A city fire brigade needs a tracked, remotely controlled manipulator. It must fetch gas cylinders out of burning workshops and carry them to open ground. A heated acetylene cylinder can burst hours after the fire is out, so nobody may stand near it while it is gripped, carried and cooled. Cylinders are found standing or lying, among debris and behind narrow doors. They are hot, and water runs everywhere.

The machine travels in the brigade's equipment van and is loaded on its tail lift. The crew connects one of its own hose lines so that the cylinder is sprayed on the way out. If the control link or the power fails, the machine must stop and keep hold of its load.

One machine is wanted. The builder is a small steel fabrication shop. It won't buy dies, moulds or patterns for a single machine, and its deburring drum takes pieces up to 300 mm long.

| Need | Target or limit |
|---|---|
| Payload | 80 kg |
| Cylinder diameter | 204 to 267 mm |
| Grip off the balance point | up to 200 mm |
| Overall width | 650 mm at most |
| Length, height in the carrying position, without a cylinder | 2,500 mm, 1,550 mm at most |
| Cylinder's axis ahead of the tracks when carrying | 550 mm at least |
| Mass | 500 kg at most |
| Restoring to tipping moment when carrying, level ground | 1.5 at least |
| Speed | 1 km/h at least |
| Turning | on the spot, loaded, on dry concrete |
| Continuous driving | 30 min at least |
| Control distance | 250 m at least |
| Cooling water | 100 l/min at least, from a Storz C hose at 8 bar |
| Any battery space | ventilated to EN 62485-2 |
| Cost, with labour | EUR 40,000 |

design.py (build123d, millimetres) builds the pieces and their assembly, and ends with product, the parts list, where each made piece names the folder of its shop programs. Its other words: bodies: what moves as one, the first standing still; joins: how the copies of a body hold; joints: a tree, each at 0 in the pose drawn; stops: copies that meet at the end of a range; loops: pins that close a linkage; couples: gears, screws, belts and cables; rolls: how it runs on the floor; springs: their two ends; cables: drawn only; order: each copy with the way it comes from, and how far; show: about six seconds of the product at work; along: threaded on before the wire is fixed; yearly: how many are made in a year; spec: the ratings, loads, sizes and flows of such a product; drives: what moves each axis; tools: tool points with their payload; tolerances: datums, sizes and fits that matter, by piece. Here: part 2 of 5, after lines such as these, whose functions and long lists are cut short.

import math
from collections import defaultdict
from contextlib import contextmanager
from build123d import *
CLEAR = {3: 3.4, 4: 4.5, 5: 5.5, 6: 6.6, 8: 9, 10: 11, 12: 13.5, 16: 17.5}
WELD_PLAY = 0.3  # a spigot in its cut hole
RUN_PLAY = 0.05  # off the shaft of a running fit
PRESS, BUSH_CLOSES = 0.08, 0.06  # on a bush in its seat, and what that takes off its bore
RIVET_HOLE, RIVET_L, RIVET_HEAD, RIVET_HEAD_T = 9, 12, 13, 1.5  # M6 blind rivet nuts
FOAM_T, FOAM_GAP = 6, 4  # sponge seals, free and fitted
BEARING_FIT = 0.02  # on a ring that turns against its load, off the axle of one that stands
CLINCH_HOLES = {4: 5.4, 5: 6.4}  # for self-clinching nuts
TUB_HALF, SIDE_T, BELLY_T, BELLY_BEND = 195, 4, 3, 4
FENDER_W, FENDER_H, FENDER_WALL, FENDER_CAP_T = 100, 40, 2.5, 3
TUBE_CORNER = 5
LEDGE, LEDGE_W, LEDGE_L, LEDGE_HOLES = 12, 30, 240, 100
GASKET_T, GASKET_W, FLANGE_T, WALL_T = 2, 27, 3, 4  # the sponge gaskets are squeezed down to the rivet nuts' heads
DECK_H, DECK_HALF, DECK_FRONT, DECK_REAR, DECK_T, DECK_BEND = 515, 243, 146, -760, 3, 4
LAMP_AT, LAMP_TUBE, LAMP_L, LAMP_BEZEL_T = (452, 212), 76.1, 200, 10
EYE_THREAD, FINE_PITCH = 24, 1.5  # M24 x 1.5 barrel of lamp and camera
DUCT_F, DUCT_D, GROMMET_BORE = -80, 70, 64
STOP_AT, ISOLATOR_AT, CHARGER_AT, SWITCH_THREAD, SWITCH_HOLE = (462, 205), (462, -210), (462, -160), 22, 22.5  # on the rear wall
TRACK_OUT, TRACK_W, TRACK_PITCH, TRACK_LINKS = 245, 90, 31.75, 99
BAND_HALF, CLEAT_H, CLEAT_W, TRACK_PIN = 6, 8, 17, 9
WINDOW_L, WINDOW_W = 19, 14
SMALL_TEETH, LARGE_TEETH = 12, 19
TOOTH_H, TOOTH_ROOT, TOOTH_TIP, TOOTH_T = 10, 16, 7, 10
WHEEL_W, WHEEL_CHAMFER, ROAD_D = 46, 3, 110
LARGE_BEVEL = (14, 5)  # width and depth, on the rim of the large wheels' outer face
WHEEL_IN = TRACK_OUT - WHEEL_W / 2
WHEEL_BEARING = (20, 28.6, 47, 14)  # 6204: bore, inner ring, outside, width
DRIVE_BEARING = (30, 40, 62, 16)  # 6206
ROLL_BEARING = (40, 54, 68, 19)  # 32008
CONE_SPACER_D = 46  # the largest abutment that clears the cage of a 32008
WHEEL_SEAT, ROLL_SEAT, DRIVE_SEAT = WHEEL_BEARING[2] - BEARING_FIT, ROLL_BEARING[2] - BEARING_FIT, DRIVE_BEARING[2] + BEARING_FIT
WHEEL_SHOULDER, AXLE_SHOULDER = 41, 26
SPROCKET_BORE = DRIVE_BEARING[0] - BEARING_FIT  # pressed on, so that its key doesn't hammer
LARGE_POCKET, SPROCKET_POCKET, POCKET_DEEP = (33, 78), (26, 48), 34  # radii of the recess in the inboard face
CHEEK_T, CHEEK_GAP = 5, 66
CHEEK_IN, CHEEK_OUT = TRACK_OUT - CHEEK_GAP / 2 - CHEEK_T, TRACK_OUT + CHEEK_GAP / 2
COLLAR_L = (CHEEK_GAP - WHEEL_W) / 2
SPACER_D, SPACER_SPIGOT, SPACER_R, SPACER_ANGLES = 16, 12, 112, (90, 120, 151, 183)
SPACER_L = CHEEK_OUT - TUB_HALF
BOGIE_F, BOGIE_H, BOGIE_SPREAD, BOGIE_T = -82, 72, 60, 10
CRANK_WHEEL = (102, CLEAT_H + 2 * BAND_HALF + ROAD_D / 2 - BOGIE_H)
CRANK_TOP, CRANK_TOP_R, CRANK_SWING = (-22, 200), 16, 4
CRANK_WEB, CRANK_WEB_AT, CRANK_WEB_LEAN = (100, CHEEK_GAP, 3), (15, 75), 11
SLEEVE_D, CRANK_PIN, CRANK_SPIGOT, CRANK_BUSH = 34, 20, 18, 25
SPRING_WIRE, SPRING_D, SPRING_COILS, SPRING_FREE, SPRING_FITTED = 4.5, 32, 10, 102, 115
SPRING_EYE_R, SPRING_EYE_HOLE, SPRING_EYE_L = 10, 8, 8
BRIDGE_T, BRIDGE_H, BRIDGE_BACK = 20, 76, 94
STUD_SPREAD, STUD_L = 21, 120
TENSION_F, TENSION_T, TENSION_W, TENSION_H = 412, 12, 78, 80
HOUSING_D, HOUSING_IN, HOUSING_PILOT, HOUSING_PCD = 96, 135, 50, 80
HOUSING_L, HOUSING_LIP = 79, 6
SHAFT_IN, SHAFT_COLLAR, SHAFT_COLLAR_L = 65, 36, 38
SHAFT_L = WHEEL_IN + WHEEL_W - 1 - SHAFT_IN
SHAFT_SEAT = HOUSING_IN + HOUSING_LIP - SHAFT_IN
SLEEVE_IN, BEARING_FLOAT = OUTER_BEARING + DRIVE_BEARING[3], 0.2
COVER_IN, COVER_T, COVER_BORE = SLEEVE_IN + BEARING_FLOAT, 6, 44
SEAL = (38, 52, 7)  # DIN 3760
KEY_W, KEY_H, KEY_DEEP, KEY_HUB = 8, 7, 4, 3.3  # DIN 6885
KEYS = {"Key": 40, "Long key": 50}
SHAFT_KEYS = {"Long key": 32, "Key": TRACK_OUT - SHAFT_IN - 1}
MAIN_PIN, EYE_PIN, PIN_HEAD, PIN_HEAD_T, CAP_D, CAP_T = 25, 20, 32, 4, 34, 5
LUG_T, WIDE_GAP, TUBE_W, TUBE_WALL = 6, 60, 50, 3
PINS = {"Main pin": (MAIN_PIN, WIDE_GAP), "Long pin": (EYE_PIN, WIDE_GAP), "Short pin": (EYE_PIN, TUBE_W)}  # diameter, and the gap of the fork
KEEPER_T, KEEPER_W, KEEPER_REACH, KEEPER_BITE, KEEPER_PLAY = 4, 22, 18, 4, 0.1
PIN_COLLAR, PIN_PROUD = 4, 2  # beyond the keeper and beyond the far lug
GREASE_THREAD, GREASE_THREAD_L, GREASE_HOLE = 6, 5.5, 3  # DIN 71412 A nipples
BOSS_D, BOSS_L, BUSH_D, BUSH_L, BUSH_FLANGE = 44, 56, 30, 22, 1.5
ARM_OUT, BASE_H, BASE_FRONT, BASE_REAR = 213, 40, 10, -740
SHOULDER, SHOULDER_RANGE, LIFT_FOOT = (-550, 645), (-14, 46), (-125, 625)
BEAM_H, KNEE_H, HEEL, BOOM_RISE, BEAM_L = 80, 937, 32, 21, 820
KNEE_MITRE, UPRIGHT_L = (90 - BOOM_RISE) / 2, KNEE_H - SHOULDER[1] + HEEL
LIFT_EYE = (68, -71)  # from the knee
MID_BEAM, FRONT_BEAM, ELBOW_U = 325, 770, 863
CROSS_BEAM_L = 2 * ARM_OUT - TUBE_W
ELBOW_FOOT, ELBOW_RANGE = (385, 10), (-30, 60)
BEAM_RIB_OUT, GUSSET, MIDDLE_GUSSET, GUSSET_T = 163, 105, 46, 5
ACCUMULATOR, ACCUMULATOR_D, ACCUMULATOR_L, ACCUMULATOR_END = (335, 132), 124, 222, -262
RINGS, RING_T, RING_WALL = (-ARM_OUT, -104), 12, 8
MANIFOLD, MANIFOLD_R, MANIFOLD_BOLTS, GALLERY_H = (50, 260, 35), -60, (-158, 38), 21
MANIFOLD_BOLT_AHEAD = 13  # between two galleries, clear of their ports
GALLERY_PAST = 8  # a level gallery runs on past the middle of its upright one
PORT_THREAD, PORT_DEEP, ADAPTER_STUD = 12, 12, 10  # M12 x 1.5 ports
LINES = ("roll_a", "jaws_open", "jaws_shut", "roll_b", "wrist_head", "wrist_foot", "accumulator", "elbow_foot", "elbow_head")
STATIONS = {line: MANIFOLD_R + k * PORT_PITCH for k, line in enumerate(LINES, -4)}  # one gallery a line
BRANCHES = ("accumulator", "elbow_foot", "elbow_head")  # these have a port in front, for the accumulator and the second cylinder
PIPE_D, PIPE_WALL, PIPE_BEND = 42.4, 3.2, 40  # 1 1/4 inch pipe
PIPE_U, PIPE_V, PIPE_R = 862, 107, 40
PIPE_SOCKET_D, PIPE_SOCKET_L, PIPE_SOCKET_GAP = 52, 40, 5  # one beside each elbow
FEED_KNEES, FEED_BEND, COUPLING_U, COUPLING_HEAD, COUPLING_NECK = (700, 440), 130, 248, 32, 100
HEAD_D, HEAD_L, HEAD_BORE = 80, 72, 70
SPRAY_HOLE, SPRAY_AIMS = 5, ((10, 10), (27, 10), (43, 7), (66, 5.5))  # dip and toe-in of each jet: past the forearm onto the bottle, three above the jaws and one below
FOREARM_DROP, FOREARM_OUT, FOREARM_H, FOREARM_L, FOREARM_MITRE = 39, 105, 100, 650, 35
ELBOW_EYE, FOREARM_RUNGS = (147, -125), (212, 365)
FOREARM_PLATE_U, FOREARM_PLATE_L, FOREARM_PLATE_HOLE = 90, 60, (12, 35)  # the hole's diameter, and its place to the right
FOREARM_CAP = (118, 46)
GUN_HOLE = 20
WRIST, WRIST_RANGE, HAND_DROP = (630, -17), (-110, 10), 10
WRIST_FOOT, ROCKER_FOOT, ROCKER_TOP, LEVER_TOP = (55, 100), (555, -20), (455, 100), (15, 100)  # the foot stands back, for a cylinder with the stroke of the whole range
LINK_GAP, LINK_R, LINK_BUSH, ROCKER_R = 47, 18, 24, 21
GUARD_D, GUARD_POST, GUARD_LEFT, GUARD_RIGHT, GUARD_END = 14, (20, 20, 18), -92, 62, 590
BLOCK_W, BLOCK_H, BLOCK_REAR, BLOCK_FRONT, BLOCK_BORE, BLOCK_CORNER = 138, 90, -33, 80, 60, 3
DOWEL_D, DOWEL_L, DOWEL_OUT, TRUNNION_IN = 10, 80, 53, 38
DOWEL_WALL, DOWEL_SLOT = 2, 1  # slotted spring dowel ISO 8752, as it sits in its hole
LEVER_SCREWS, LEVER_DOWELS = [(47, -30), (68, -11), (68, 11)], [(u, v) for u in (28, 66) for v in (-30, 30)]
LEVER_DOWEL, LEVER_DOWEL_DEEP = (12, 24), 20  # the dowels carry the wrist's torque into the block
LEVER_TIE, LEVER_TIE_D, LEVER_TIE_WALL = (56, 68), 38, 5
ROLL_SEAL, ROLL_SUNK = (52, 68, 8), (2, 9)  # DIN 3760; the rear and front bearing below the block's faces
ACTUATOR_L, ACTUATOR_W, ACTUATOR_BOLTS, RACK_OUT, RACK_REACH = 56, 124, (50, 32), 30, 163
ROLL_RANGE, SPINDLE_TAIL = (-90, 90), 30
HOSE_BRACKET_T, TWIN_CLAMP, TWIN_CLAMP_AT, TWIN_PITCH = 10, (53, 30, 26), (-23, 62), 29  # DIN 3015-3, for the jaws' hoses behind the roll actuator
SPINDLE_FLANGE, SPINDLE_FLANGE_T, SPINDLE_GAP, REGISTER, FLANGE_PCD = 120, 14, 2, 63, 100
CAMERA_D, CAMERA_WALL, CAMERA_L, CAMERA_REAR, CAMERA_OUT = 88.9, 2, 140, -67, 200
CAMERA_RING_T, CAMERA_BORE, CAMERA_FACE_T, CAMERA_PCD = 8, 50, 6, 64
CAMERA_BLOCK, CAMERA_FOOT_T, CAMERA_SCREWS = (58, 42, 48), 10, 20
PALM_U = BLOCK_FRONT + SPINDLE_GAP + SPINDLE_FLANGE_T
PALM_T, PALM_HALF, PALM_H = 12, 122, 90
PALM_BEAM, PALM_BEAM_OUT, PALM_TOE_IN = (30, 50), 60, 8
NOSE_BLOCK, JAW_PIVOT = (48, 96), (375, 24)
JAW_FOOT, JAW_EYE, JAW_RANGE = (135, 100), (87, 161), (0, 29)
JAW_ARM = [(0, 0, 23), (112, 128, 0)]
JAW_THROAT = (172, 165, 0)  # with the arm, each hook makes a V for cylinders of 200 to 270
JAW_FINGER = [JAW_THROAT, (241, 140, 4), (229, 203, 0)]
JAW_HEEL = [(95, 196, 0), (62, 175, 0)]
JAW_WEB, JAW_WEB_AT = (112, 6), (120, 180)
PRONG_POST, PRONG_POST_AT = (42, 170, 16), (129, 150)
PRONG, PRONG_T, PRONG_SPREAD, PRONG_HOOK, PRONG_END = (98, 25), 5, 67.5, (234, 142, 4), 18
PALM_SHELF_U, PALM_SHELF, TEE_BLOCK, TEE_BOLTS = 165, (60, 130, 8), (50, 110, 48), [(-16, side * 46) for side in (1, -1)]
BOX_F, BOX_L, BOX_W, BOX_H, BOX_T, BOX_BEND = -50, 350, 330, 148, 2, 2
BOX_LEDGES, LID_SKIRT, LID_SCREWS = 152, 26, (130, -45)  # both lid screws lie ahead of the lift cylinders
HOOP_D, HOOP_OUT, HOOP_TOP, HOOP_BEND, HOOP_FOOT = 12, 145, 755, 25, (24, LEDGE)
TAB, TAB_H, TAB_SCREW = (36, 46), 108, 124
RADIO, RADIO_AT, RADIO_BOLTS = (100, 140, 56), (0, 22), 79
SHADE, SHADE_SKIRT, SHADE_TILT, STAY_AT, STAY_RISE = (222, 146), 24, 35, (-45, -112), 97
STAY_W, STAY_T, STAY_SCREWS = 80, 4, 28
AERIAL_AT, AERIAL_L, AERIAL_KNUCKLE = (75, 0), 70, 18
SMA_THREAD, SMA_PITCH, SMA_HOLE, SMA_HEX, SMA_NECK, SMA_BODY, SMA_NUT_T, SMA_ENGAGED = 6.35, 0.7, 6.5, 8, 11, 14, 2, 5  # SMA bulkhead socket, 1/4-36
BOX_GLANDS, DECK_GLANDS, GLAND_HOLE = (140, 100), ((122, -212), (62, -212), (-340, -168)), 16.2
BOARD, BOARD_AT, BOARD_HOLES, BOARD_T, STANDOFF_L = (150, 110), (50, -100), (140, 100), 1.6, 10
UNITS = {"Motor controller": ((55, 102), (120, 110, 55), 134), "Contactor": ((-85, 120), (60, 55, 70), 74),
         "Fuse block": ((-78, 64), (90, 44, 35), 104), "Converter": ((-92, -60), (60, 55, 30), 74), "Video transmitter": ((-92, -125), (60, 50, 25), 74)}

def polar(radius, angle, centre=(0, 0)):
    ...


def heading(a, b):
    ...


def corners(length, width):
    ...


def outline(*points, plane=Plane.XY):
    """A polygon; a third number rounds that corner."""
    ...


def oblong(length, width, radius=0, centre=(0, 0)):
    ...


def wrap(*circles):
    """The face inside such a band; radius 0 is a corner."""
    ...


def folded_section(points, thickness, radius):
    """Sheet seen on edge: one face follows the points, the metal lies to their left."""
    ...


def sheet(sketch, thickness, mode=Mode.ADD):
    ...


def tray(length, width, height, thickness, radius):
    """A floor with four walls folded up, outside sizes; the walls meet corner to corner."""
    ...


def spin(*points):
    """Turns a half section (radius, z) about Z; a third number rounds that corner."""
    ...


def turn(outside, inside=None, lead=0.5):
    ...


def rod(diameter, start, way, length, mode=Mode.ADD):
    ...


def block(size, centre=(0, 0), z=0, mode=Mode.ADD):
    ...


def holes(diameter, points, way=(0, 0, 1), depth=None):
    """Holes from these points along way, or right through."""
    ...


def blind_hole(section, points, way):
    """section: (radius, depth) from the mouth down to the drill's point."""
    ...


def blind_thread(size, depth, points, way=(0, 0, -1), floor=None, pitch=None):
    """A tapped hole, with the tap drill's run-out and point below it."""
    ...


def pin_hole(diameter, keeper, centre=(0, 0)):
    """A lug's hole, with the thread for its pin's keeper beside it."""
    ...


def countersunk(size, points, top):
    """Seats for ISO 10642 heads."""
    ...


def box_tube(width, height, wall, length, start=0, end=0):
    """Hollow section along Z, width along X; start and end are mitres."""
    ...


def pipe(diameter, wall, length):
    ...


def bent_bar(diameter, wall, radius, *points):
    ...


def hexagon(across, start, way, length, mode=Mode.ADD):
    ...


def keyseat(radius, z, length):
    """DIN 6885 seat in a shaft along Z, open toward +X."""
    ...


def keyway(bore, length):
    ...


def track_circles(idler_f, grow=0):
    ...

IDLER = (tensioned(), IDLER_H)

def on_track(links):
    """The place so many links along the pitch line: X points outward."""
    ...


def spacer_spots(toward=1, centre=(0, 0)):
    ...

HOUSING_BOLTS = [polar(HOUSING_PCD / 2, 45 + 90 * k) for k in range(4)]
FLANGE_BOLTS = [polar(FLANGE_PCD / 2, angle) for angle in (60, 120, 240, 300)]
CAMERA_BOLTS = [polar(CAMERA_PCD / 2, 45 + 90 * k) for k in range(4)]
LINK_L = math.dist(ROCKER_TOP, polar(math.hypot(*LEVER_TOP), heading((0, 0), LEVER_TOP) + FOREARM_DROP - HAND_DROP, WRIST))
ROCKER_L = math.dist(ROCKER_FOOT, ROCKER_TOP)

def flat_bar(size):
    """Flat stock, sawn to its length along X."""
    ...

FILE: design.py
def make_shoulder_ear():
    foot, hip = DECK_H + 8 - SHOULDER[1], DECK_H + BASE_H + 8 - SHOULDER[1]
    with BuildPart() as part:
        sheet(wrap((-145, foot, 0), (170, foot, 0), (170, hip, 0), (0, 0, 32), (-145, hip, 0)), LUG_T)
        pin_hole(MAIN_PIN, "shoulder")
    return part.part


PEDESTAL_WEB, PEDESTAL_WEB_AHEAD = (WIDE_GAP, 62, 6), 54


def make_pedestal_web():
    with BuildPart() as part:
        sheet(oblong(*PEDESTAL_WEB[:2]), PEDESTAL_WEB[2])
    return part.part


def make_lift_bracket():
    foot, top = DECK_H + 8 - LIFT_FOOT[1], DECK_H + BASE_H - LIFT_FOOT[1]
    with BuildPart() as part:
        sheet(wrap((-36, foot, 0), (170, foot, 0), (170, top, 0), (0, 0, 22), (-36, top, 0)), LUG_T)
        pin_hole(EYE_PIN, "lift_foot")
        holes(40, [(45, -46)])
    return part.part


# ---------------------------------------------------------------- running gear

def make_track():
    links = [on_track(k) for k in range(TRACK_LINKS)]
    half, crown = CLEAT_W / 2, BAND_HALF + CLEAT_H
    cleats = [[(link * Pos(x, y)).position for x, y in ((BAND_HALF, -half), (crown - 3, -half), (crown, 0), (crown - 3, half), (BAND_HALF, half))] for link in links]
    tread = []
    for (a, b, c, d, e), onward in zip(cleats, cleats[1:] + cleats[:1]):
        tread += [Edge.make_line(a, b), Edge.make_three_point_arc(b, c, d), Edge.make_line(d, e), Edge.make_line(e, onward[0])]
    band = Face(Wire(tread), [wrap(*track_circles(IDLER[0], -BAND_HALF)).wire()])
    with BuildPart() as part:
        extrude(band.moved(Pos(0, 0, 3 - TRACK_W / 2)), TRACK_W - 6, dir=(0, 0, 1), clean=False)
        with Locations(*links):
            Cylinder(TRACK_PIN / 2, TRACK_W)
        with Locations(*[on_track(k + 0.5) for k in range(TRACK_LINKS)]):
            Box(3 * BAND_HALF, WINDOW_L, WINDOW_W, mode=Mode.SUBTRACT)
    return part.part


def rim_radius(teeth):
    return round(teeth * TRACK_PITCH / (2 * math.pi) - BAND_HALF - 0.05, 1)


def tooth(teeth):
    """Half a tooth on +X: root and tip."""
    rim, tip = rim_radius(teeth), rim_radius(teeth) + TOOTH_H
    return (math.sqrt(rim ** 2 - (TOOTH_ROOT / 2) ** 2), TOOTH_ROOT / 2), (math.sqrt(tip ** 2 - (TOOTH_TIP / 2) ** 2), TOOTH_TIP / 2)


def wheel_blank(rim, flange, bore=None, bevel=None):
    """A turned wheel; flange is the height of the ring that its teeth are cut from."""
    width = WHEEL_BEARING[3]
    low, high = (WHEEL_W - TOOTH_T) / 2, (WHEEL_W + TOOTH_T) / 2
    outside = [(2 * rim, low), (2 * (rim + flange), high), (2 * rim, WHEEL_W)] if flange else [(2 * rim, WHEEL_W)]
    with BuildPart() as part:
        turn(outside, [(bore, WHEEL_W)] if bore else [(WHEEL_SEAT, width), (WHEEL_SHOULDER, WHEEL_W - width), (WHEEL_SEAT, WHEEL_W)], WHEEL_CHAMFER)
        if bevel:
            revolve(outline((rim - bevel[0], WHEEL_W), (rim, WHEEL_W - bevel[1]), (rim, WHEEL_W), plane=Plane.XZ), Axis.Z, mode=Mode.SUBTRACT)
    return part.part


def tooth_gap(teeth):
    """What the mill takes out between the tooth on +X and the next."""
    root, tip = tooth(teeth)
    pitch = 360 / teeth
    beyond = (2 * tip[0] - root[0], 2 * tip[1] - root[1])
    across = lambda p: polar(math.hypot(*p), pitch - heading((0, 0), p))
    with BuildSketch() as gap:
        with BuildLine():
            ThreePointArc(root, polar(rim_radius(teeth), pitch / 2), across(root))
            Polyline(across(root), across(beyond), beyond, root)
        make_face()
        fillet(gap.vertices().sort_by_distance((0, 0, 0))[:2], 5.2)
    return gap.sketch


def toothed_wheel(teeth, pocket=None, bore=None, bevel=None):
    gap = tooth_gap(teeth)
    with BuildPart() as part:
        add(wheel_blank(rim_radius(teeth), TOOTH_H, bore, bevel))
        with BuildSketch() as gaps:
            with PolarLocations(0, teeth):
                add(gap)
        sheet(gaps.sketch, WHEEL_W, Mode.SUBTRACT)
        if pocket:
            with BuildSketch() as recess:
                Circle(pocket[1])
                Circle(pocket[0], mode=Mode.SUBTRACT)
            sheet(recess.sketch, POCKET_DEEP, Mode.SUBTRACT)
        if bore:
            keyway(bore, WHEEL_W)
    return part.part


def make_large_wheel():
    return toothed_wheel(LARGE_TEETH, LARGE_POCKET, bevel=LARGE_BEVEL)


def make_idler():
    return toothed_wheel(SMALL_TEETH)


def make_sprocket():
    return toothed_wheel(SMALL_TEETH, SPROCKET_POCKET, SPROCKET_BORE)


def make_road_wheel():
    return wheel_blank(ROAD_D / 2, 0)


AXLE_THREAD = 22


def make_hull_axle():
    seat, shoulder = WHEEL_BEARING[0], SIDE_T + WHEEL_IN - TUB_HALF
    with BuildPart() as part:
        turn([(seat, SIDE_T), (AXLE_SHOULDER, shoulder), (seat - BEARING_FIT, SIDE_T + SPACER_L)])
        blind_thread(10, AXLE_THREAD, [(0, 0, SIDE_T + SPACER_L)])
    return part.part


def make_short_axle():
    with BuildPart() as part:
        turn([(AXLE_SHOULDER, COLLAR_L), (WHEEL_BEARING[0] - BEARING_FIT, CHEEK_GAP)])
        blind_thread(10, AXLE_THREAD, [(0, 0, CHEEK_GAP)])
        blind_thread(10, AXLE_THREAD, [(0, 0, 0)], (0, 0, 1))
    return part.part


def make_axle_collar():
    with BuildPart() as part:
        turn([(AXLE_SHOULDER, COLLAR_L)], [(WHEEL_BEARING[0] + 0.2, COLLAR_L)], 0.3)
    return part.part


def make_bearing_spacer():
    length = WHEEL_W - 2 * WHEEL_BEARING[3]
    with BuildPart() as part:
        turn([(AXLE_SHOULDER, length)], [(WHEEL_BEARING[0] + 0.2, length)], 0.3)
    return part.part


def make_spacer():
    with BuildPart() as part:
        turn([(SPACER_SPIGOT, SIDE_T), (SPACER_D, SIDE_T + SPACER_L)])
        blind_thread(8, 18, [(0, 0, SIDE_T + SPACER_L)])
    return part.part


def make_carrier():
    spots = spacer_spots()
    with BuildPart() as part:
        sheet(wrap((0, 0, 20), *[(*spot, 15) for spot in spots]), CHEEK_T)
        holes(CLEAR[10], [(0, 0)])
        holes(CLEAR[8], spots)
    return part.part


def make_anchor_gusset():
    with BuildPart() as part:
        sheet(outline((0, 0), (0, -55), (8, -55), (SPACER_L - 14, -8), (SPACER_L - 14, 0)), CHEEK_T)
    return part.part


def make_bogie_plate():
    half = [(BOGIE_SPREAD + 22, -22, 20), (BOGIE_SPREAD + 22, 22, 10), (28, 50, 20), (28, 180, 8)]
    with BuildPart() as part:
        sheet(outline(*half, *[(-f, h, radius) for f, h, radius in half[::-1]]), BOGIE_T)
        holes(CRANK_SPIGOT + WELD_PLAY, [(side * BOGIE_SPREAD, 0) for side in (1, -1)])
    return part.part


CRANK_PIVOT_L = CHEEK_OUT + CHEEK_T + 2 - TUB_HALF
SLEEVE_L = CHEEK_GAP + 2 * CHEEK_T


def make_crank_pivot():
    with BuildPart() as part:
        turn([(CRANK_SPIGOT, BOGIE_T), (CRANK_PIN - RUN_PLAY, CRANK_PIVOT_L)])
        blind_thread(8, 18, [(0, 0, CRANK_PIVOT_L)])
    return part.part


def make_crank_plate():
    with BuildPart() as part:
        sheet(wrap((0, 0, 25), (*CRANK_WHEEL, 19), (62, 72, -42), (*CRANK_TOP, CRANK_TOP_R)), CHEEK_T)
        holes(SLEEVE_D + WELD_PLAY, [(0, 0)])
        holes(CLEAR[10], [CRANK_WHEEL])
        holes(SPACER_D + WELD_PLAY, [CRANK_TOP])
    return part.part


def make_crank_web():
    with BuildPart() as part:
        sheet(oblong(*CRANK_WEB[:2]), CRANK_WEB[2])
    return part.part


def greased(sleeve):
    """A thread for a grease nipple in the middle of a sleeve, between its two bushes, toward +X."""
    size = sleeve.bounding_box().size
    with BuildPart() as part:
        add(sleeve)
        holes(GREASE_THREAD, [(0, 0, size.Z / 2)], (1, 0, 0), size.X)
    return part.part


def crank_sleeve_blank():
    with BuildPart() as part:
        turn([(SLEEVE_D, SLEEVE_L)], [(CRANK_BUSH, SLEEVE_L)])
    return part.part


def make_crank_sleeve():
    return greased(crank_sleeve_blank())


def make_crank_bar():
    with BuildPart() as part:
        rod(SPACER_D, (0, 0, 0), (0, 0, 1), SLEEVE_L)
    return part.part


def flanged_bush(bore, seat):
    with BuildPart() as part:
        turn([(seat + 8, BUSH_FLANGE), (seat + PRESS, BUSH_FLANGE + BUSH_L)], [(bore + BUSH_CLOSES, BUSH_FLANGE + BUSH_L)], 0.4)
    return part.part


def make_crank_bush():
    return flanged_bush(CRANK_PIN, CRANK_BUSH)


def make_bogie_spring():
    with BuildPart() as part:
        pipe(SPRING_D, SPRING_WIRE, SPRING_FITTED)
    return part.part


def make_spring_eye():
    with BuildPart() as part:
        sheet(wrap((0, -SPRING_EYE_R, 0), (SPRING_EYE_L, 0, SPRING_EYE_R), (0, SPRING_EYE_R, 0)), CHEEK_T)
        holes(SPRING_EYE_HOLE, [(SPRING_EYE_L, 0)])
    return part.part


def make_fork_cheek():
    with BuildPart() as part:
        sheet(wrap((0, 0, 26), (-BRIDGE_BACK + 8, BRIDGE_H / 2, 0), (-BRIDGE_BACK + 8, -BRIDGE_H / 2, 0)), CHEEK_T)
        holes(CLEAR[10], [(0, 0)])
    return part.part


def make_fork_bridge():
    with BuildPart() as part:
        block((CHEEK_GAP, BRIDGE_H, BRIDGE_T))
        holes(16, [(0, side * STUD_SPREAD) for side in (1, -1)])
    return part.part


def make_tension_bracket():
    with BuildPart() as part:
        sheet(outline((0, -TENSION_H / 2), (TENSION_W, -TENSION_H / 2, 12), (TENSION_W, TENSION_H / 2, 12), (0, TENSION_H / 2)), TENSION_T)
        holes(CLEAR[16], [(TRACK_OUT - TUB_HALF, side * STUD_SPREAD) for side in (1, -1)])
    return part.part


# ---------------------------------------------------------------- track drives

def make_drive_housing():
    with BuildPart() as part:
        turn([(HOUSING_D, HOUSING_L)], [(HOUSING_PILOT, HOUSING_LIP), (DRIVE_SEAT, HOUSING_L)], 1)
        holes(CLEAR[8], HOUSING_BOLTS)
    return part.part


COVER_SPIGOT = HOUSING_IN + HOUSING_L - COVER_IN


def make_seal_cover():
    length = COVER_SPIGOT + COVER_T
    with BuildPart() as part:
        turn([(DRIVE_SEAT - 0.1, COVER_SPIGOT), (HOUSING_D, length)], [(COVER_BORE, length - SEAL[2]), (SEAL[1], length)])
        holes(CLEAR[8], HOUSING_BOLTS)
    return part.part


def make_drive_shaft():
    collar = SHAFT_SEAT + DRIVE_BEARING[3]
    journal = DRIVE_BEARING[0] + BEARING_FIT / 2  # k5
    with BuildPart() as part:
        turn([(DRIVE_BEARING[0] - RUN_PLAY, SHAFT_SEAT), (journal, collar), (SHAFT_COLLAR, collar + SHAFT_COLLAR_L), (journal, SHAFT_L)], lead=1)
        blind_thread(8, 18, [(0, 0, SHAFT_L)])
        for key, z in SHAFT_KEYS.items():
            keyseat(DRIVE_BEARING[0] / 2, z, KEYS[key])
    return part.part


def make_seal_sleeve():
    with BuildPart() as part:
        turn([(SEAL[0], WHEEL_IN - SLEEVE_IN)], [(DRIVE_BEARING[0] + 0.1, WHEEL_IN - SLEEVE_IN)])
    return part.part


def make_ring_spacer():
    with BuildPart() as part:
        turn([(DRIVE_BEARING[2] - 0.2, SHAFT_COLLAR_L)], [(DRIVE_BEARING[2] - 6, SHAFT_COLLAR_L)], 0.3)
    return part.part


# ---------------------------------------------------------------- pivots

PIN_END = PIN_COLLAR + KEEPER_PLAY + KEEPER_T  # from a pin's nipple end to its lug


def grease_way(middle):
    """From a nipple in a pin's end to the middle of what turns on it."""
    blind_thread(GREASE_THREAD, 8, [(0, 0, 0)], (0, 0, 1), floor=middle + GREASE_HOLE)


def grease_outlet(middle):
    holes(GREASE_HOLE, [(0, 0, middle)], (1, 0, 0))


def pin_blank(name):
    diameter, gap = PINS[name]
    with BuildPart() as part:
        turn([(diameter - RUN_PLAY, PIN_END + gap + 2 * LUG_T + PIN_PROUD)], lead=1)
        grease_way(PIN_END + LUG_T + gap / 2)
    return part.part


def pivot_pin(name):
    """Its slot, open toward +X, takes the keeper, which holds it against turning and sliding."""
    diameter, gap = PINS[name]
    with BuildPart() as part:
        add(pin_blank(name))
        block((diameter, diameter, KEEPER_T + 2 * KEEPER_PLAY), (diameter - KEEPER_BITE - KEEPER_PLAY, 0), PIN_COLLAR, Mode.SUBTRACT)
        grease_outlet(PIN_END + LUG_T + gap / 2)
    return part.part


def make_main_pin():
    return pivot_pin("Main pin")


def make_long_pin():
    return pivot_pin("Long pin")


def make_short_pin():
    return pivot_pin("Short pin")


def make_keeper():
    with BuildPart() as part:
        sheet(wrap((0, -KEEPER_W / 2, 0), (KEEPER_REACH, 0, 8), (0, KEEPER_W / 2, 0)), KEEPER_T)
        holes(CLEAR[6], [(KEEPER_REACH, 0)])
    return part.part


def make_pin_cap():
    with BuildPart() as part:
        turn([(CAP_D, CAP_T)], lead=0.8)
        countersunk(8, [(0, 0)], CAP_T)
    return part.part


def make_boss():
    with BuildPart() as part:
        turn([(BOSS_D, BOSS_L)], [(BUSH_D, BOSS_L)])
    return part.part


def make_wrist_boss():
    return greased(make_boss())


def make_main_bush():
    return flanged_bush(MAIN_PIN, BUSH_D)


# ---------------------------------------------------------------- boom

def make_upright():
    with BuildPart() as part:
        box_tube(BEAM_H, TUBE_W, TUBE_WALL, UPRIGHT_L, end=KNEE_MITRE)
        holes(BOSS_D + WELD_PLAY, [(0, 0, HEEL)], (0, 1, 0))
    return part.part


def make_side_beam():
    with BuildPart() as part:
        box_tube(BEAM_H, TUBE_W, TUBE_WALL, BEAM_L, start=-KNEE_MITRE)
    return part.part


def make_front_beam():
    with BuildPart() as part:
        box_tube(TUBE_W, BEAM_H, TUBE_WALL, CROSS_BEAM_L)
    return part.part


def make_middle_beam():
    with BuildPart() as part:
        box_tube(TUBE_W, BEAM_H, TUBE_WALL, CROSS_BEAM_L)
        holes(RIVET_HOLE, [(MANIFOLD_BOLT_AHEAD, -BEAM_H / 2, CROSS_BEAM_L / 2 + r) for r in MANIFOLD_BOLTS], (0, 1, 0), 2 * TUBE_WALL)
    return part.part


def make_knee_gusset():
    with BuildPart() as part:
        sheet(outline((92, 70), (-20, 27), (-33, 0), (-33, -118), (92, -95, 20)), LUG_T)
        pin_hole(EYE_PIN, "lift_eye", LIFT_EYE)
    return part.part


def beam_gusset(width):
    with BuildPart() as part:
        sheet(outline((12, 0), (GUSSET, 0), (GUSSET, 8), (8, width), (0, width), (0, 12)), GUSSET_T)
    return part.part


def make_corner_gusset():
    return beam_gusset(GUSSET)


def make_middle_gusset():
    return beam_gusset(MIDDLE_GUSSET)


def ear(reach, half, radius, pin, keeper):
    """A lug that stands on a cross beam."""
    with BuildPart() as part:
        sheet(wrap((-reach, half[0], 0), (-reach, -half[1], 0), (0, 0, radius)), LUG_T)
        pin_hole(pin, keeper)
    return part.part


def make_elbow_ear():
    return ear(ELBOW_U - FRONT_BEAM - TUBE_W / 2, (BEAM_H / 2 - TUBE_CORNER,) * 2, 32, MAIN_PIN, "elbow")


def make_elbow_foot_lug():
    flat = BEAM_H / 2 - TUBE_CORNER
    return ear(ELBOW_FOOT[0] - MID_BEAM - TUBE_W / 2, (flat - ELBOW_FOOT[1], flat + ELBOW_FOOT[1]), 22, EYE_PIN, "elbow_foot")


def make_beam_rib():
    flat = BEAM_H / 2 - TUBE_CORNER
    with BuildPart() as part:
        sheet(outline((0, -flat), (24, -flat), (24, flat), (0, flat)), LUG_T)
    return part.part


RING_R = ACCUMULATOR_D / 2 + RING_WALL
RING_EAR, RING_SLIT, RING_SCREW = (14, 20), 3, 10  # half width and reach of the ears; the screw's distance from the ring


def ring_blank():
    foot, back = BEAM_H / 2 - ACCUMULATOR[1], MID_BEAM - ACCUMULATOR[0]
    flat = TUBE_W / 2 - TUBE_CORNER
    with BuildPart() as part:
        rod(2 * RING_R, (0, 0, 0), (0, 0, 1), RING_T)
        sheet(outline((back - flat, foot), (back + flat, foot), (back + flat + 15, 0), (back - flat - 15, 0)), RING_T)
        block((2 * RING_EAR[0], 2 * RING_EAR[1], RING_T), (0, RING_R))
        holes(ACCUMULATOR_D, [(0, 0)])
    return part.part


def make_clamp_ring():
    with BuildPart() as part:
        add(ring_blank())
        block((RING_SLIT, RING_R, RING_T), (0, RING_R), mode=Mode.SUBTRACT)
        holes(6, [(0, RING_R + RING_SCREW, RING_T / 2)], (1, 0, 0), RING_EAR[0])
        holes(CLEAR[6], [(0, RING_R + RING_SCREW, RING_T / 2)], (-1, 0, 0), RING_EAR[0])
    return part.part


def manifold_port(line, face):
    """Mouth, way in, and how deep the gallery is drilled; X runs forward, Y to the left."""
    half, left = MANIFOLD[0] / 2, -STATIONS[line]
    across = half + GALLERY_PAST
    front = MANIFOLD[0] - across if line in MANIFOLD_PORTS["rear"] else across  # it meets the rear gallery, or else crosses the upright one itself
    return {"under": ((0, left, 0), (0, 0, 1), GALLERY_H + 4), "rear": ((-half, left, GALLERY_H), (1, 0, 0), across), "front": ((half, left, GALLERY_H), (-1, 0, 0), front)}[face]


MANIFOLD_PORTS = {"under": LINES, "rear": [line for line in LINES if line != "accumulator"], "front": BRANCHES}
MANIFOLD_SCREWS = [(MANIFOLD_BOLT_AHEAD, -r) for r in MANIFOLD_BOLTS]


def make_manifold():
    with BuildPart() as part:
        block(MANIFOLD, (0, -MANIFOLD_R))
        for face, lines in MANIFOLD_PORTS.items():
            for start, inward, floor in (manifold_port(line, face) for line in lines):
                blind_thread(PORT_THREAD, PORT_DEEP, [start], inward, floor, FINE_PITCH)
        holes(CLEAR[6], MANIFOLD_SCREWS)
    return part.part


def water_pipe(length):
    with BuildPart() as part:
        pipe(PIPE_D, PIPE_WALL, length)
    return part.part


DOWN_PIPE_L = PIPE_V - PIPE_BEND - HEAD_BORE / 2
CROSS_PIPE_L = ARM_OUT - PIPE_R - 2 * PIPE_BEND
COUPLING_V = (BEAM_H + PIPE_D) / 2
FEED_PATH = [(PIPE_U - PIPE_BEND, PIPE_V), (FEED_KNEES[0], PIPE_V), (FEED_KNEES[1], COUPLING_V), (COUPLING_U + COUPLING_HEAD + COUPLING_NECK, COUPLING_V)]


def make_down_pipe():
    return water_pipe(DOWN_PIPE_L)


def make_cross_pipe():
    return water_pipe(CROSS_PIPE_L)


def make_feed_pipe():
    with BuildPart() as part:
        bent_bar(PIPE_D, PIPE_WALL, FEED_BEND, *FEED_PATH)
    return part.part

def make_pipe_socket():
    with BuildPart() as part:
        turn([(PIPE_SOCKET_D, PIPE_SOCKET_L)], [(PIPE_D + WELD_PLAY, PIPE_SOCKET_L)], 1)
    return part.part


def make_pipe_saddle():
    with BuildPart() as part:
        sheet(outline((-18, BEAM_H / 2 - PIPE_V), (18, BEAM_H / 2 - PIPE_V), (22, -10), (-22, -10)), LUG_T)
        holes(PIPE_D + WELD_PLAY, [(0, 0)])
    return part.part


HEAD_FLOOR = 8
NOZZLE_SPIGOT, NOZZLE_RIM, NOZZLE_DOME, NOZZLE_ROOM = 4, 2, 32, (56, 18)
DOME_R = ((HEAD_D / 2) ** 2 + NOZZLE_DOME ** 2) / (2 * NOZZLE_DOME)
DOME_CENTRE = Vector(0, 0, NOZZLE_SPIGOT + NOZZLE_RIM + NOZZLE_DOME - DOME_R)
JETS = [Vector(0, 0, 1).rotate(Axis.X, toe_in).rotate(Axis.Y, -dip) for dip, toe_in in SPRAY_AIMS]


def make_spray_head():
    with BuildPart() as part:
        turn([(HEAD_D, HEAD_L)], lead=1)
        holes(HEAD_BORE, [(0, 0, HEAD_FLOOR)], depth=HEAD_L)
        holes(PIPE_D + WELD_PLAY, [(0, 0, PIPE_U - BEAM_L)], (1, 0, 0), HEAD_D)
    return part.part


def nozzle_blank():
    spigot, rim, (room, ceiling) = (HEAD_BORE - WELD_PLAY) / 2, (HEAD_D / 2, NOZZLE_SPIGOT + NOZZLE_RIM), NOZZLE_ROOM
    crown = (0, DOME_CENTRE.Z + DOME_R)
    with BuildPart() as part:
        with BuildSketch(Plane.XZ):
            with BuildLine():
                Polyline(crown, (0, ceiling), (room / 2, ceiling), (room / 2, 0), (spigot, 0), (spigot, NOZZLE_SPIGOT), (rim[0], NOZZLE_SPIGOT), rim)
                RadiusArc(rim, crown, -DOME_R)
            make_face()
        revolve(axis=Axis.Z)
    return part.part


def make_nozzle():
    """X points up, Y outward."""
    with BuildPart() as part:
        add(nozzle_blank())
        for jet in JETS:
            holes(SPRAY_HOLE, [DOME_CENTRE + jet * DOME_R / 2], jet, DOME_R)
    return part.part


# ---------------------------------------------------------------- forearm and wrist

def make_forearm_tube():
    with BuildPart() as part:
        box_tube(FOREARM_H, TUBE_W, TUBE_WALL, HEEL + FOREARM_L, end=-FOREARM_MITRE)
        holes(BOSS_D + WELD_PLAY, [(v, 0, HEEL + u) for u, v in ((0, 0), ROCKER_FOOT, WRIST)], (0, 1, 0))
    return part.part


RUNG_L = 2 * FOREARM_OUT - TUBE_W


def make_rung():
    with BuildPart() as part:
        box_tube(TUBE_W, FOREARM_H, TUBE_WALL, RUNG_L)
    return part.part


def make_forearm_plate():
    diameter, r = FOREARM_PLATE_HOLE
    with BuildPart() as part:
        sheet(oblong(FOREARM_PLATE_L, RUNG_L - LUG_T, centre=(0, LUG_T / 2)), TUBE_WALL)
        holes(diameter, [(0, -r)])
    return part.part


def make_forearm_cap():
    """The grease gun reaches the wrist's nipple through its hole."""
    with BuildPart() as part:
        sheet(oblong(*FOREARM_CAP, 3), FENDER_CAP_T)
        holes(GUN_HOLE, [(WRIST[1] / math.cos(math.radians(FOREARM_MITRE)), 0)])
    return part.part


def make_elbow_lug():
    with BuildPart() as part:
        sheet(wrap((182, 0, 0), (62, 0, 0), (*ELBOW_EYE, 22)), LUG_T)
        pin_hole(EYE_PIN, "elbow_eye", ELBOW_EYE)
    return part.part


def make_wrist_foot_lug():
    with BuildPart() as part:
        sheet(wrap((42, 12, 0), (140, 12, 0), (140, 52, 0), (*WRIST_FOOT, 22)), LUG_T)
        pin_hole(EYE_PIN, "wrist_foot", WRIST_FOOT)
    return part.part


def make_guard_post():
    return flat_bar(GUARD_POST)


GUARD_START = FOREARM_RUNGS[0] - 12
GUARD_LENGTHS = dict(long=GUARD_END + 20 - GUARD_START, short=FOREARM_RUNGS[1] + 20 - GUARD_START, cross=GUARD_RIGHT - GUARD_LEFT + 20)


def guard_rod(length):
    with BuildPart() as part:
        rod(GUARD_D, (0, 0, 0), (0, 0, 1), length)
    return part.part


def make_long_guard():
    return guard_rod(GUARD_LENGTHS["long"])


def make_short_guard():
    return guard_rod(GUARD_LENGTHS["short"])


def make_cross_guard():
    return guard_rod(GUARD_LENGTHS["cross"])


def make_rocker():
    with BuildPart() as part:
        sheet(wrap((0, 0, ROCKER_R), (ROCKER_L, 0, ROCKER_R)), LUG_T)
        holes(EYE_PIN, [(0, 0)])
        pin_hole(EYE_PIN, "rocker", (ROCKER_L, 0))
    return part.part


def rocker_sleeve_blank():
    with BuildPart() as part:
        turn([(MAIN_PIN - RUN_PLAY, WIDE_GAP)], [(EYE_PIN + 0.1, WIDE_GAP)], 0.3)
    return part.part


def make_rocker_sleeve():
    with BuildPart() as part:
        add(rocker_sleeve_blank())
        grease_outlet(WIDE_GAP / 2)
    return part.part


ROCKER_MIDDLE = PIN_HEAD_T + LUG_T + WIDE_GAP / 2


def rocker_pin_blank():
    """Shorter than its stack, so that the cap clamps both rockers to the sleeve."""
    length = PIN_HEAD_T + WIDE_GAP + 2 * LUG_T - 0.5
    with BuildPart() as part:
        turn([(PIN_HEAD, PIN_HEAD_T), (EYE_PIN - RUN_PLAY, length)], lead=1)
        blind_thread(8, 18, [(0, 0, length)])
        grease_way(ROCKER_MIDDLE)
    return part.part


def make_rocker_pin():
    with BuildPart() as part:
        add(rocker_pin_blank())
        grease_outlet(ROCKER_MIDDLE)
    return part.part


def make_link():
    with BuildPart() as part:
        sheet(wrap((0, 0, LINK_R), (LINK_L, 0, LINK_R)), LUG_T)
        holes(LINK_BUSH, [(0, 0), (LINK_L, 0)])
    return part.part


def make_link_bush():
    with BuildPart() as part:
        turn([(LINK_BUSH + PRESS, LUG_T)], [(EYE_PIN + BUSH_CLOSES, LUG_T)], 0.4)
    return part.part


def make_link_spacer():
    with BuildPart() as part:
        pipe(32, TUBE_WALL, LINK_GAP)
    return part.part


LEVER_HUB, LEVER_HEAD = (0, 0, 28), [(*LEVER_TIE, LEVER_TIE_D / 2 + 5), (*LEVER_TOP, 19)]


def make_inner_lever():
    with BuildPart() as part:
        sheet(wrap(LEVER_HUB, *[(*spot, 14) for spot in LEVER_DOWELS[::2]], *LEVER_HEAD), LUG_T)
        holes(MAIN_PIN, [(0, 0)])
        holes(EYE_PIN, [LEVER_TOP])
        holes(LEVER_DOWEL[0], LEVER_DOWELS)
        countersunk(6, LEVER_SCREWS, LUG_T)
    return part.part


def make_lever_tie():  # it makes one fork of the two levers
    with BuildPart() as part:
        pipe(LEVER_TIE_D, LEVER_TIE_WALL, WIDE_GAP)
    return part.part


def make_outer_lever():
    with BuildPart() as part:
        sheet(wrap(LEVER_HUB, *LEVER_HEAD), LUG_T)
        holes(MAIN_PIN, [(0, 0)])
        pin_hole(EYE_PIN, "lever", LEVER_TOP)
        holes(CLEAR[12], [LEVER_DOWELS[1]])  # lets the reamer and a dowel through
    return part.part


BLOCK_L = BLOCK_FRONT - BLOCK_REAR
TRUNNION_L = FOREARM_OUT + WIDE_GAP / 2 - TRUNNION_IN
CAMERA_BLOCK_IN = CAMERA_OUT - CAMERA_BLOCK[2] / 2
CAMERA_SHANK = 20
ROLL_SEATS = [sunk + ROLL_BEARING[3] for sunk in ROLL_SUNK]
REAR_CONE, FRONT_CONE = BLOCK_REAR + ROLL_SUNK[0], BLOCK_FRONT - ROLL_SEATS[1]
BLOCK_NIPPLE_U = 25


def make_wrist_block():
    """Z runs forward from its rear face, X to the left."""
    flank = lambda spots: [(-BLOCK_W / 2, v, u - BLOCK_REAR) for u, v in spots]
    with BuildPart() as part:
        sheet(oblong(BLOCK_W, BLOCK_H, BLOCK_CORNER), BLOCK_L)
        holes(BLOCK_BORE, [(0, 0)])
        holes(ROLL_SEAT, [(0, 0, 0)], depth=ROLL_SEATS[0])
        holes(ROLL_SEAT, [(0, 0, BLOCK_L)], (0, 0, -1), ROLL_SEATS[1])
        holes(GREASE_THREAD, [(0, 0, BLOCK_NIPPLE_U - BLOCK_REAR)], (0, 1, 0), BLOCK_H)
        holes(MAIN_PIN, [(0, 0, -BLOCK_REAR)], (1, 0, 0))
        holes(DOWEL_D, [(side * DOWEL_OUT, 0, -BLOCK_REAR) for side in (1, -1)], (0, 1, 0))
        blind_thread(8, 16, ACTUATOR_SCREWS, (0, 0, 1))
        blind_thread(6, 16, flank(LEVER_SCREWS), (1, 0, 0))
        blind_hole([(LEVER_DOWEL[0] / 2, depth) for depth in (0, LEVER_DOWEL_DEEP)], flank(LEVER_DOWELS), (1, 0, 0))
    return part.part


def lever_trunnion_blank():
    with BuildPart() as part:
        turn([(MAIN_PIN - RUN_PLAY, TRUNNION_L + LUG_T + 4)], lead=1)
    return part.part


def camera_trunnion_blank():
    shoulder = CAMERA_BLOCK_IN - TRUNNION_IN
    end = shoulder + CAMERA_BLOCK[2] - 0.5
    with BuildPart() as part:
        turn([(MAIN_PIN - RUN_PLAY, TRUNNION_L), (54, TRUNNION_L + 16), (34, shoulder), (CAMERA_SHANK - 0.1, end)], lead=1)
        blind_thread(8, 18, [(0, 0, end)])
    return part.part


def cross_pinned(blank):
    with BuildPart() as part:
        add(blank)
        holes(DOWEL_D, [(0, 0, DOWEL_OUT - TRUNNION_IN)], (0, 1, 0))
    return part.part


def make_lever_trunnion():
    return cross_pinned(lever_trunnion_blank())


def make_camera_trunnion():
    return cross_pinned(camera_trunnion_blank())


def make_thrust_ring():
    with BuildPart() as part:
        turn([(BOSS_D, LUG_T)], [(MAIN_PIN + 0.2, LUG_T)])
    return part.part


SPINDLE_REAR = BLOCK_REAR - ACTUATOR_L + 1
SPINDLE_KEY = ACTUATOR_L / 2
REGISTER_L = 6


def make_spindle():  # the rear cone slides on, the front one is pressed against the land of the seal
    stages = [(SPINDLE_TAIL - RUN_PLAY, REAR_CONE + 1), (ROLL_BEARING[0] - BEARING_FIT, FRONT_CONE), (ROLL_BEARING[0] + BEARING_FIT, FRONT_CONE + ROLL_BEARING[3]),
              (ROLL_SEAL[0], BLOCK_FRONT + SPINDLE_GAP), (SPINDLE_FLANGE, PALM_U), (REGISTER - 0.2, PALM_U + REGISTER_L)]
    with BuildPart() as part:
        turn([(diameter, u - SPINDLE_REAR) for diameter, u in stages], lead=1)
        blind_thread(8, 18, [(0, 0, 0)], (0, 0, 1))
        keyseat(SPINDLE_TAIL / 2, SPINDLE_KEY, KEYS["Long key"])
        holes(10, FLANGE_BOLTS)
    return part.part


def make_cone_spacer():  # ground to suit its pair of bearings, so that it sets their preload and takes the screw's pull
    length = FRONT_CONE - REAR_CONE - ROLL_BEARING[3]
    with BuildPart() as part:
        turn([(CONE_SPACER_D, length)], [(ROLL_BEARING[0] + 0.2, length)], 0.3)
    return part.part


ACTUATOR_SCREWS = corners(2 * ACTUATOR_BOLTS[0], 2 * ACTUATOR_BOLTS[1])
BRACKET_SCREWS = [(x, y) for x, y in ACTUATOR_SCREWS if x < 0]


def make_hose_bracket():
    (x, y), land = TWIN_CLAMP_AT, 11
    outer, inner, foot = -ACTUATOR_BOLTS[0] - land, land - ACTUATOR_BOLTS[0], -ACTUATOR_BOLTS[1] - land
    tip, low, high = x + TWIN_CLAMP[0] / 2, y - TWIN_CLAMP[1] / 2, y + TWIN_CLAMP[1] / 2
    with BuildPart() as part:
        sheet(outline((outer, foot, 5), (inner, foot, 5), (inner, low, 8), (tip, low, 3), (tip, high, 3), (outer, high, 5)), HOSE_BRACKET_T)
        holes(CLEAR[8], BRACKET_SCREWS)
        holes(8, [TWIN_CLAMP_AT])
    return part.part


def make_camera_block():
    with BuildPart() as part:
        block(CAMERA_BLOCK)
        holes(CAMERA_SHANK, [(0, 0)])
        holes(CLEAR[6], [(end * CAMERA_SCREWS, 0, CAMERA_BLOCK[2] / 2) for end in (1, -1)], (0, 1, 0))
    return part.part


def make_camera_foot():
    with BuildPart() as part:
        block((CAMERA_BLOCK[0], 30, CAMERA_FOOT_T))
        holes(6, [(end * CAMERA_SCREWS, 0) for end in (1, -1)])
    return part.part


def make_camera_tube():
    with BuildPart() as part:
        pipe(CAMERA_D, CAMERA_WALL, CAMERA_L)
    return part.part


def make_camera_back():
    with BuildPart() as part:
        rod(CAMERA_D, (0, 0, 0), (0, 0, 1), WALL_T)
        holes(12, [(0, 0)])
    return part.part


def make_camera_ring():
    with BuildPart() as part:
        rod(CAMERA_D, (0, 0, 0), (0, 0, 1), CAMERA_RING_T)
        holes(CAMERA_BORE, [(0, 0)])
        holes(4, CAMERA_BOLTS)
    return part.part


def make_camera_face():
    with BuildPart() as part:
        turn([(84, CAMERA_FACE_T)])
        holes(EYE_THREAD, [(0, 0)])
        holes(CLEAR[4], CAMERA_BOLTS)
    return part.part


# ---------------------------------------------------------------- gripper

def make_palm_plate():
    with BuildPart() as part:
        sheet(oblong(2 * PALM_HALF, PALM_H, 8), PALM_T)
        rod(SPINDLE_FLANGE + 12, (0, 0, 0), (0, 0, 1), PALM_T)
        holes(REGISTER, [(0, 0)])
        holes(CLEAR[10], FLANGE_BOLTS)
    return part.part


NOSE_REAR = JAW_PIVOT[0] - NOSE_BLOCK[0] / 2
PALM_BEAM_L = (NOSE_REAR - PALM_U - PALM_T) / math.cos(math.radians(PALM_TOE_IN))


def make_palm_beam():
    with BuildPart() as part:
        box_tube(*PALM_BEAM, TUBE_WALL, PALM_BEAM_L, -PALM_TOE_IN, -PALM_TOE_IN)
    return part.part


def make_palm_nose():
    with BuildPart() as part:
        sheet(oblong(*NOSE_BLOCK, 5), BOSS_L)
        holes(BUSH_D, [(0, side * JAW_PIVOT[1]) for side in (1, -1)])
    return part.part


def make_palm_lug():
    return ear(JAW_FOOT[0] - PALM_U - PALM_T, (22, 42), 20, EYE_PIN, "jaw_foot")


def make_palm_shelf():
    with BuildPart() as part:
        sheet(oblong(*PALM_SHELF[:2], 4), PALM_SHELF[2])
        holes(6, TEE_BOLTS)
    return part.part


def jaw_plate(*finger):
    with BuildPart() as part:
        sheet(wrap(*JAW_ARM, *finger, *JAW_HEEL), LUG_T)
        pin_hole(MAIN_PIN, "jaw")
        pin_hole(EYE_PIN, "jaw_eye", JAW_EYE)
    return part.part


def make_finger_plate():
    return jaw_plate(*JAW_FINGER)


def make_prong_arm():
    f, left = PRONG_POST_AT
    return jaw_plate((f, left, 0), (f, left + PRONG_POST[0], 0))


def make_jaw_web():
    with BuildPart() as part:
        sheet(oblong(JAW_WEB[0], WIDE_GAP, centre=(JAW_WEB[0] / 2, 0)), JAW_WEB[1])
        holes(8, [(50, 0), (98, 0)])
    return part.part


def make_prong_post():
    with BuildPart() as part:
        sheet(oblong(*PRONG_POST[:2], 3), PRONG_POST[2])
    return part.part


PRONG_ROOT, PRONG_BACK = PRONG_POST_AT[0] + PRONG_POST[2], PRONG_POST_AT[1] + PRONG_POST[0]


def make_prong():
    return flat_bar((*PRONG, PRONG_T))


def make_prong_flange():
    tip = PRONG_ROOT + PRONG[0]
    with BuildPart() as part:
        sheet(wrap((PRONG_ROOT, PRONG_POST_AT[1], 0), JAW_THROAT, PRONG_HOOK, (tip, PRONG_BACK - PRONG_END, 0), (tip, PRONG_BACK, 0), (PRONG_ROOT, PRONG_BACK, 0)), PRONG_T)
    return part.part


# ---------------------------------------------------------------- equipment box

BOX_BOLTS = corners(2 * BOX_LEDGES, 2 * LEDGE_HOLES)
BOARD_SCREWS = [(BOARD_AT[0] + x, BOARD_AT[1] + y) for x, y in corners(*BOARD_HOLES)]
UNIT_SCREWS = {name: [(x + end * span / 2, y) for end in (1, -1)] for name, ((x, y), _, span) in UNITS.items()}
GLAND_H = 78


def make_box():  # its corner seams are welded shut and dressed
    with BuildPart() as part:
        tray(BOX_L, BOX_W, BOX_H, BOX_T, BOX_BEND)
        holes(CLEAR[8], BOX_BOLTS)
        holes(DUCT_D, [(DUCT_F - BOX_F, 0)])
        holes(4.2, BOARD_SCREWS)
        holes(CLINCH_HOLES[4], sum(UNIT_SCREWS.values(), []))
        holes(CLINCH_HOLES[5], [(0, side * TAB_SCREW, TAB_H) for side in (1, -1)], (1, 0, 0))
        holes(CLINCH_HOLES[5], [(x, 0, BOX_H - 12) for x in LID_SCREWS], (0, 1, 0))
        holes(GLAND_HOLE, [(x, 0, GLAND_H) for x in BOX_GLANDS], (0, 1, 0), BOX_W)
    return part.part


LID_HALF = BOX_W / 2 + BOX_T + 0.3
LID_TOP = BOX_H + FOAM_GAP + BOX_T
LID_HOLES = dict(radio=[(RADIO_AT[0], RADIO_AT[1] + side * RADIO_BOLTS) for side in (1, -1)], stay=[(STAY_AT[0] + end * STAY_SCREWS, STAY_AT[1] + 20) for end in (1, -1)])
LID_GLANDS = dict(radio=(RADIO_AT[0] - RADIO[0] / 2 - 45, 0), aerial=(30, -98))


def make_lid():
    section = [(LID_HALF, LID_TOP - LID_SKIRT - 2), (LID_HALF, LID_TOP), (-LID_HALF, LID_TOP), (-LID_HALF, LID_TOP - LID_SKIRT - 2)]
    with BuildPart() as part:
        sheet(folded_section(section, BOX_T, BOX_BEND), BOX_L)
        holes(CLEAR[5], [(0, BOX_H - 12, BOX_L / 2 + x) for x in LID_SCREWS], (1, 0, 0))
        holes(CLINCH_HOLES[5], [(y, 0, BOX_L / 2 + x) for x, y in sum(LID_HOLES.values(), [])], (0, 1, 0))
        holes(GLAND_HOLE, [(y, 0, BOX_L / 2 + x) for x, y in LID_GLANDS.values()], (0, 1, 0))
    return part.part


def make_lid_gasket():
    with BuildPart() as part:
        sheet(oblong(BOX_L, BOX_W, 3), FOAM_T)
        sheet(oblong(BOX_L - 20, BOX_W - 20, 6), FOAM_T, Mode.SUBTRACT)
    return part.part


HOOP_PATH = [(-HOOP_OUT, DECK_H), (-HOOP_OUT, HOOP_TOP), (HOOP_OUT, HOOP_TOP), (HOOP_OUT, DECK_H)]


def make_hoop():
    with BuildPart() as part:
        bent_bar(HOOP_D, 0, HOOP_BEND, *HOOP_PATH)
    return part.part


def make_hoop_foot():
    diameter, height = HOOP_FOOT
    with BuildPart() as part:
        turn([(diameter, height)], lead=1)
        holes(HOOP_D + 0.2, [(0, 0)])
    return part.part


def make_box_tab():
    with BuildPart() as part:
        sheet(oblong(*TAB, 3), BOX_T)
        holes(CLEAR[5], [(8 - TAB[0] / 2, 0)])
    return part.part


STAY_TOP = polar(70, SHADE_TILT, (0, STAY_RISE))


def make_stay():
    """X points to the right."""
    with BuildPart() as part:
        sheet(folded_section([(-36, 0), (0, 0), (0, STAY_RISE), STAY_TOP], STAY_T, STAY_T), STAY_W)
        holes(CLEAR[5], [(-20, 0, STAY_W / 2 + end * STAY_SCREWS) for end in (1, -1)], (0, 1, 0), STAY_T)
    return part.part


def make_aerial_plate():
    with BuildPart() as part:
        tray(*SHADE, SHADE_SKIRT, BOX_T, BOX_BEND)
        holes(SMA_HOLE, [AERIAL_AT])
    return part.part


def make_control_board():  # without its parts
    with BuildPart() as part:
        sheet(oblong(*BOARD), BOARD_T)
        holes(3.2, corners(*BOARD_HOLES))
    return part.part


def make_duct():
    with BuildPart() as part:
        pipe(LAMP_TUBE, TUBE_WALL, LEDGE)
    return part.part


# ---------------------------------------------------------------- bought parts

HEX_HEADS = {6: (10, 4), 8: (13, 5.3), 10: (16, 6.4)}  # ISO 4017
BUTTON_HEADS = {4: (7.6, 2.2), 5: (9.5, 2.75), 6: (10.5, 3.3)}  # ISO 7380
CAP_HEADS = {3: 5.5, 4: 7, 6: 10, 8: 13, 10: 16}  # ISO 4762
NUTS = {6: (10, 7), 16: (24, 14.8)}  # ISO 7040, ISO 4032
RIVET_THREAD, LOCK_RING = 8, (SWITCH_THREAD, 30, 6)
CLINCH_BODIES = {4: 7.9, 5: 8.7}
WASHER = (6.4, 12, 1.6)  # ISO 7089
CAMERA_BODY_L = 100
GLANDS = {12: (16.7, 22, 6.6), 16: (21.2, 25, 10)}  # across, height, bore


def make_screw(standard, size, length):
    with BuildPart() as part:
        rod(size, (0, 0, 0), (0, 0, -1), length)
        if standard == "ISO4017":
            hexagon(HEX_HEADS[size][0], (0, 0, 0), (0, 0, 1), HEX_HEADS[size][1])
        elif standard == "ISO4762":
            rod(CAP_HEADS[size], (0, 0, 0), (0, 0, 1), size)
            hexagon(0.8 * size, (0, 0, size), (0, 0, -1), 0.55 * size, Mode.SUBTRACT)
        elif standard == "ISO7380":
            across, high = BUTTON_HEADS[size]
            spin((0, 0), (across / 2, 0), (across / 2, 0.3 * high), (0.38 * across, 0.75 * high), (0.2 * across, high), (0, high))
        elif standard == "ISO10642":
            spin((0, 0), (1.12 * size, 0), (size / 2, -0.62 * size), (0, -0.62 * size))
            hexagon(0.625 * size, (0, 0, 0), (0, 0, -1), 0.44 * size, Mode.SUBTRACT)
    return part.part


def make_nut(size):
    with BuildPart() as part:
        hexagon(NUTS[size][0], (0, 0, 0), (0, 0, 1), NUTS[size][1])
        holes(size, [(0, 0)])
    return part.part


def make_ring(bore, outside, width):
    with BuildPart() as part:
        pipe(outside, (outside - bore) / 2, width)
    return part.part


def make_clinch_nut(size):
    with BuildPart() as part:
        rod(CLINCH_BODIES[size], (0, 0, 0), (0, 0, 1), 2)
        rod(CLINCH_HOLES[size], (0, 0, 0), (0, 0, -1), 0.9)
        holes(size, [(0, 0)])
    return part.part


def make_inner_ring(bearing):
    return make_ring(bearing[0], bearing[1], bearing[3])


def make_outer_ring(bearing):  # with its balls or rollers
    return make_ring(bearing[1] + 0.1, bearing[2], bearing[3])


def make_dowel(diameter, length):
    with BuildPart() as part:
        turn([(diameter, length)], lead=1)
    return part.part


def make_spring_dowel():
    with BuildPart() as part:
        turn([(DOWEL_D, DOWEL_L)], [(DOWEL_D - 2 * DOWEL_WALL, DOWEL_L)], lead=1)
        block((DOWEL_D, DOWEL_SLOT, DOWEL_L), (DOWEL_D / 2, 0), mode=Mode.SUBTRACT)
    return part.part


def make_grease_nipple():
    with BuildPart() as part:
        spin((0, -GREASE_THREAD_L), (GREASE_THREAD / 2, -GREASE_THREAD_L), (GREASE_THREAD / 2, 3), (2, 5), (3.25, 7.5), (2, 10), (0, 10))
        hexagon(7, (0, 0, 0), (0, 0, 1), 3)
    return part.part


def make_key(name):
    with BuildPart() as part:
        with BuildSketch():
            SlotOverall(KEYS[name], KEY_W)
        extrude(amount=KEY_H)
    return part.part


def make_gland(size):
    across, height, bore = GLANDS[size]
    with BuildPart() as part:
        spin((bore / 2, -8), (size / 2, -8), (size / 2, 5.5), (across / 2, 5.5), (across / 2, height - 5), (size / 2, height), (bore / 2, height))
        hexagon(size + 3, (0, 0, 0), (0, 0, 1), 3.5)
        holes(bore, [(0, 0)])
    return part.part


def make_gland_nut():
    with BuildPart() as part:
        hexagon(NUTS[16][0], (0, 0, 0), (0, 0, 1), 8)
        holes(16, [(0, 0)])
    return part.part


def make_duct_grommet():
    radius, length = DUCT_D / 2, BOX_T + LEDGE + DECK_T
    with BuildPart() as part:
        spin((GROMMET_BORE / 2, -length), (radius, -length), (radius, 0), (radius + 5, 0), (radius + 5, 2), (GROMMET_BORE / 2, 2))
    return part.part
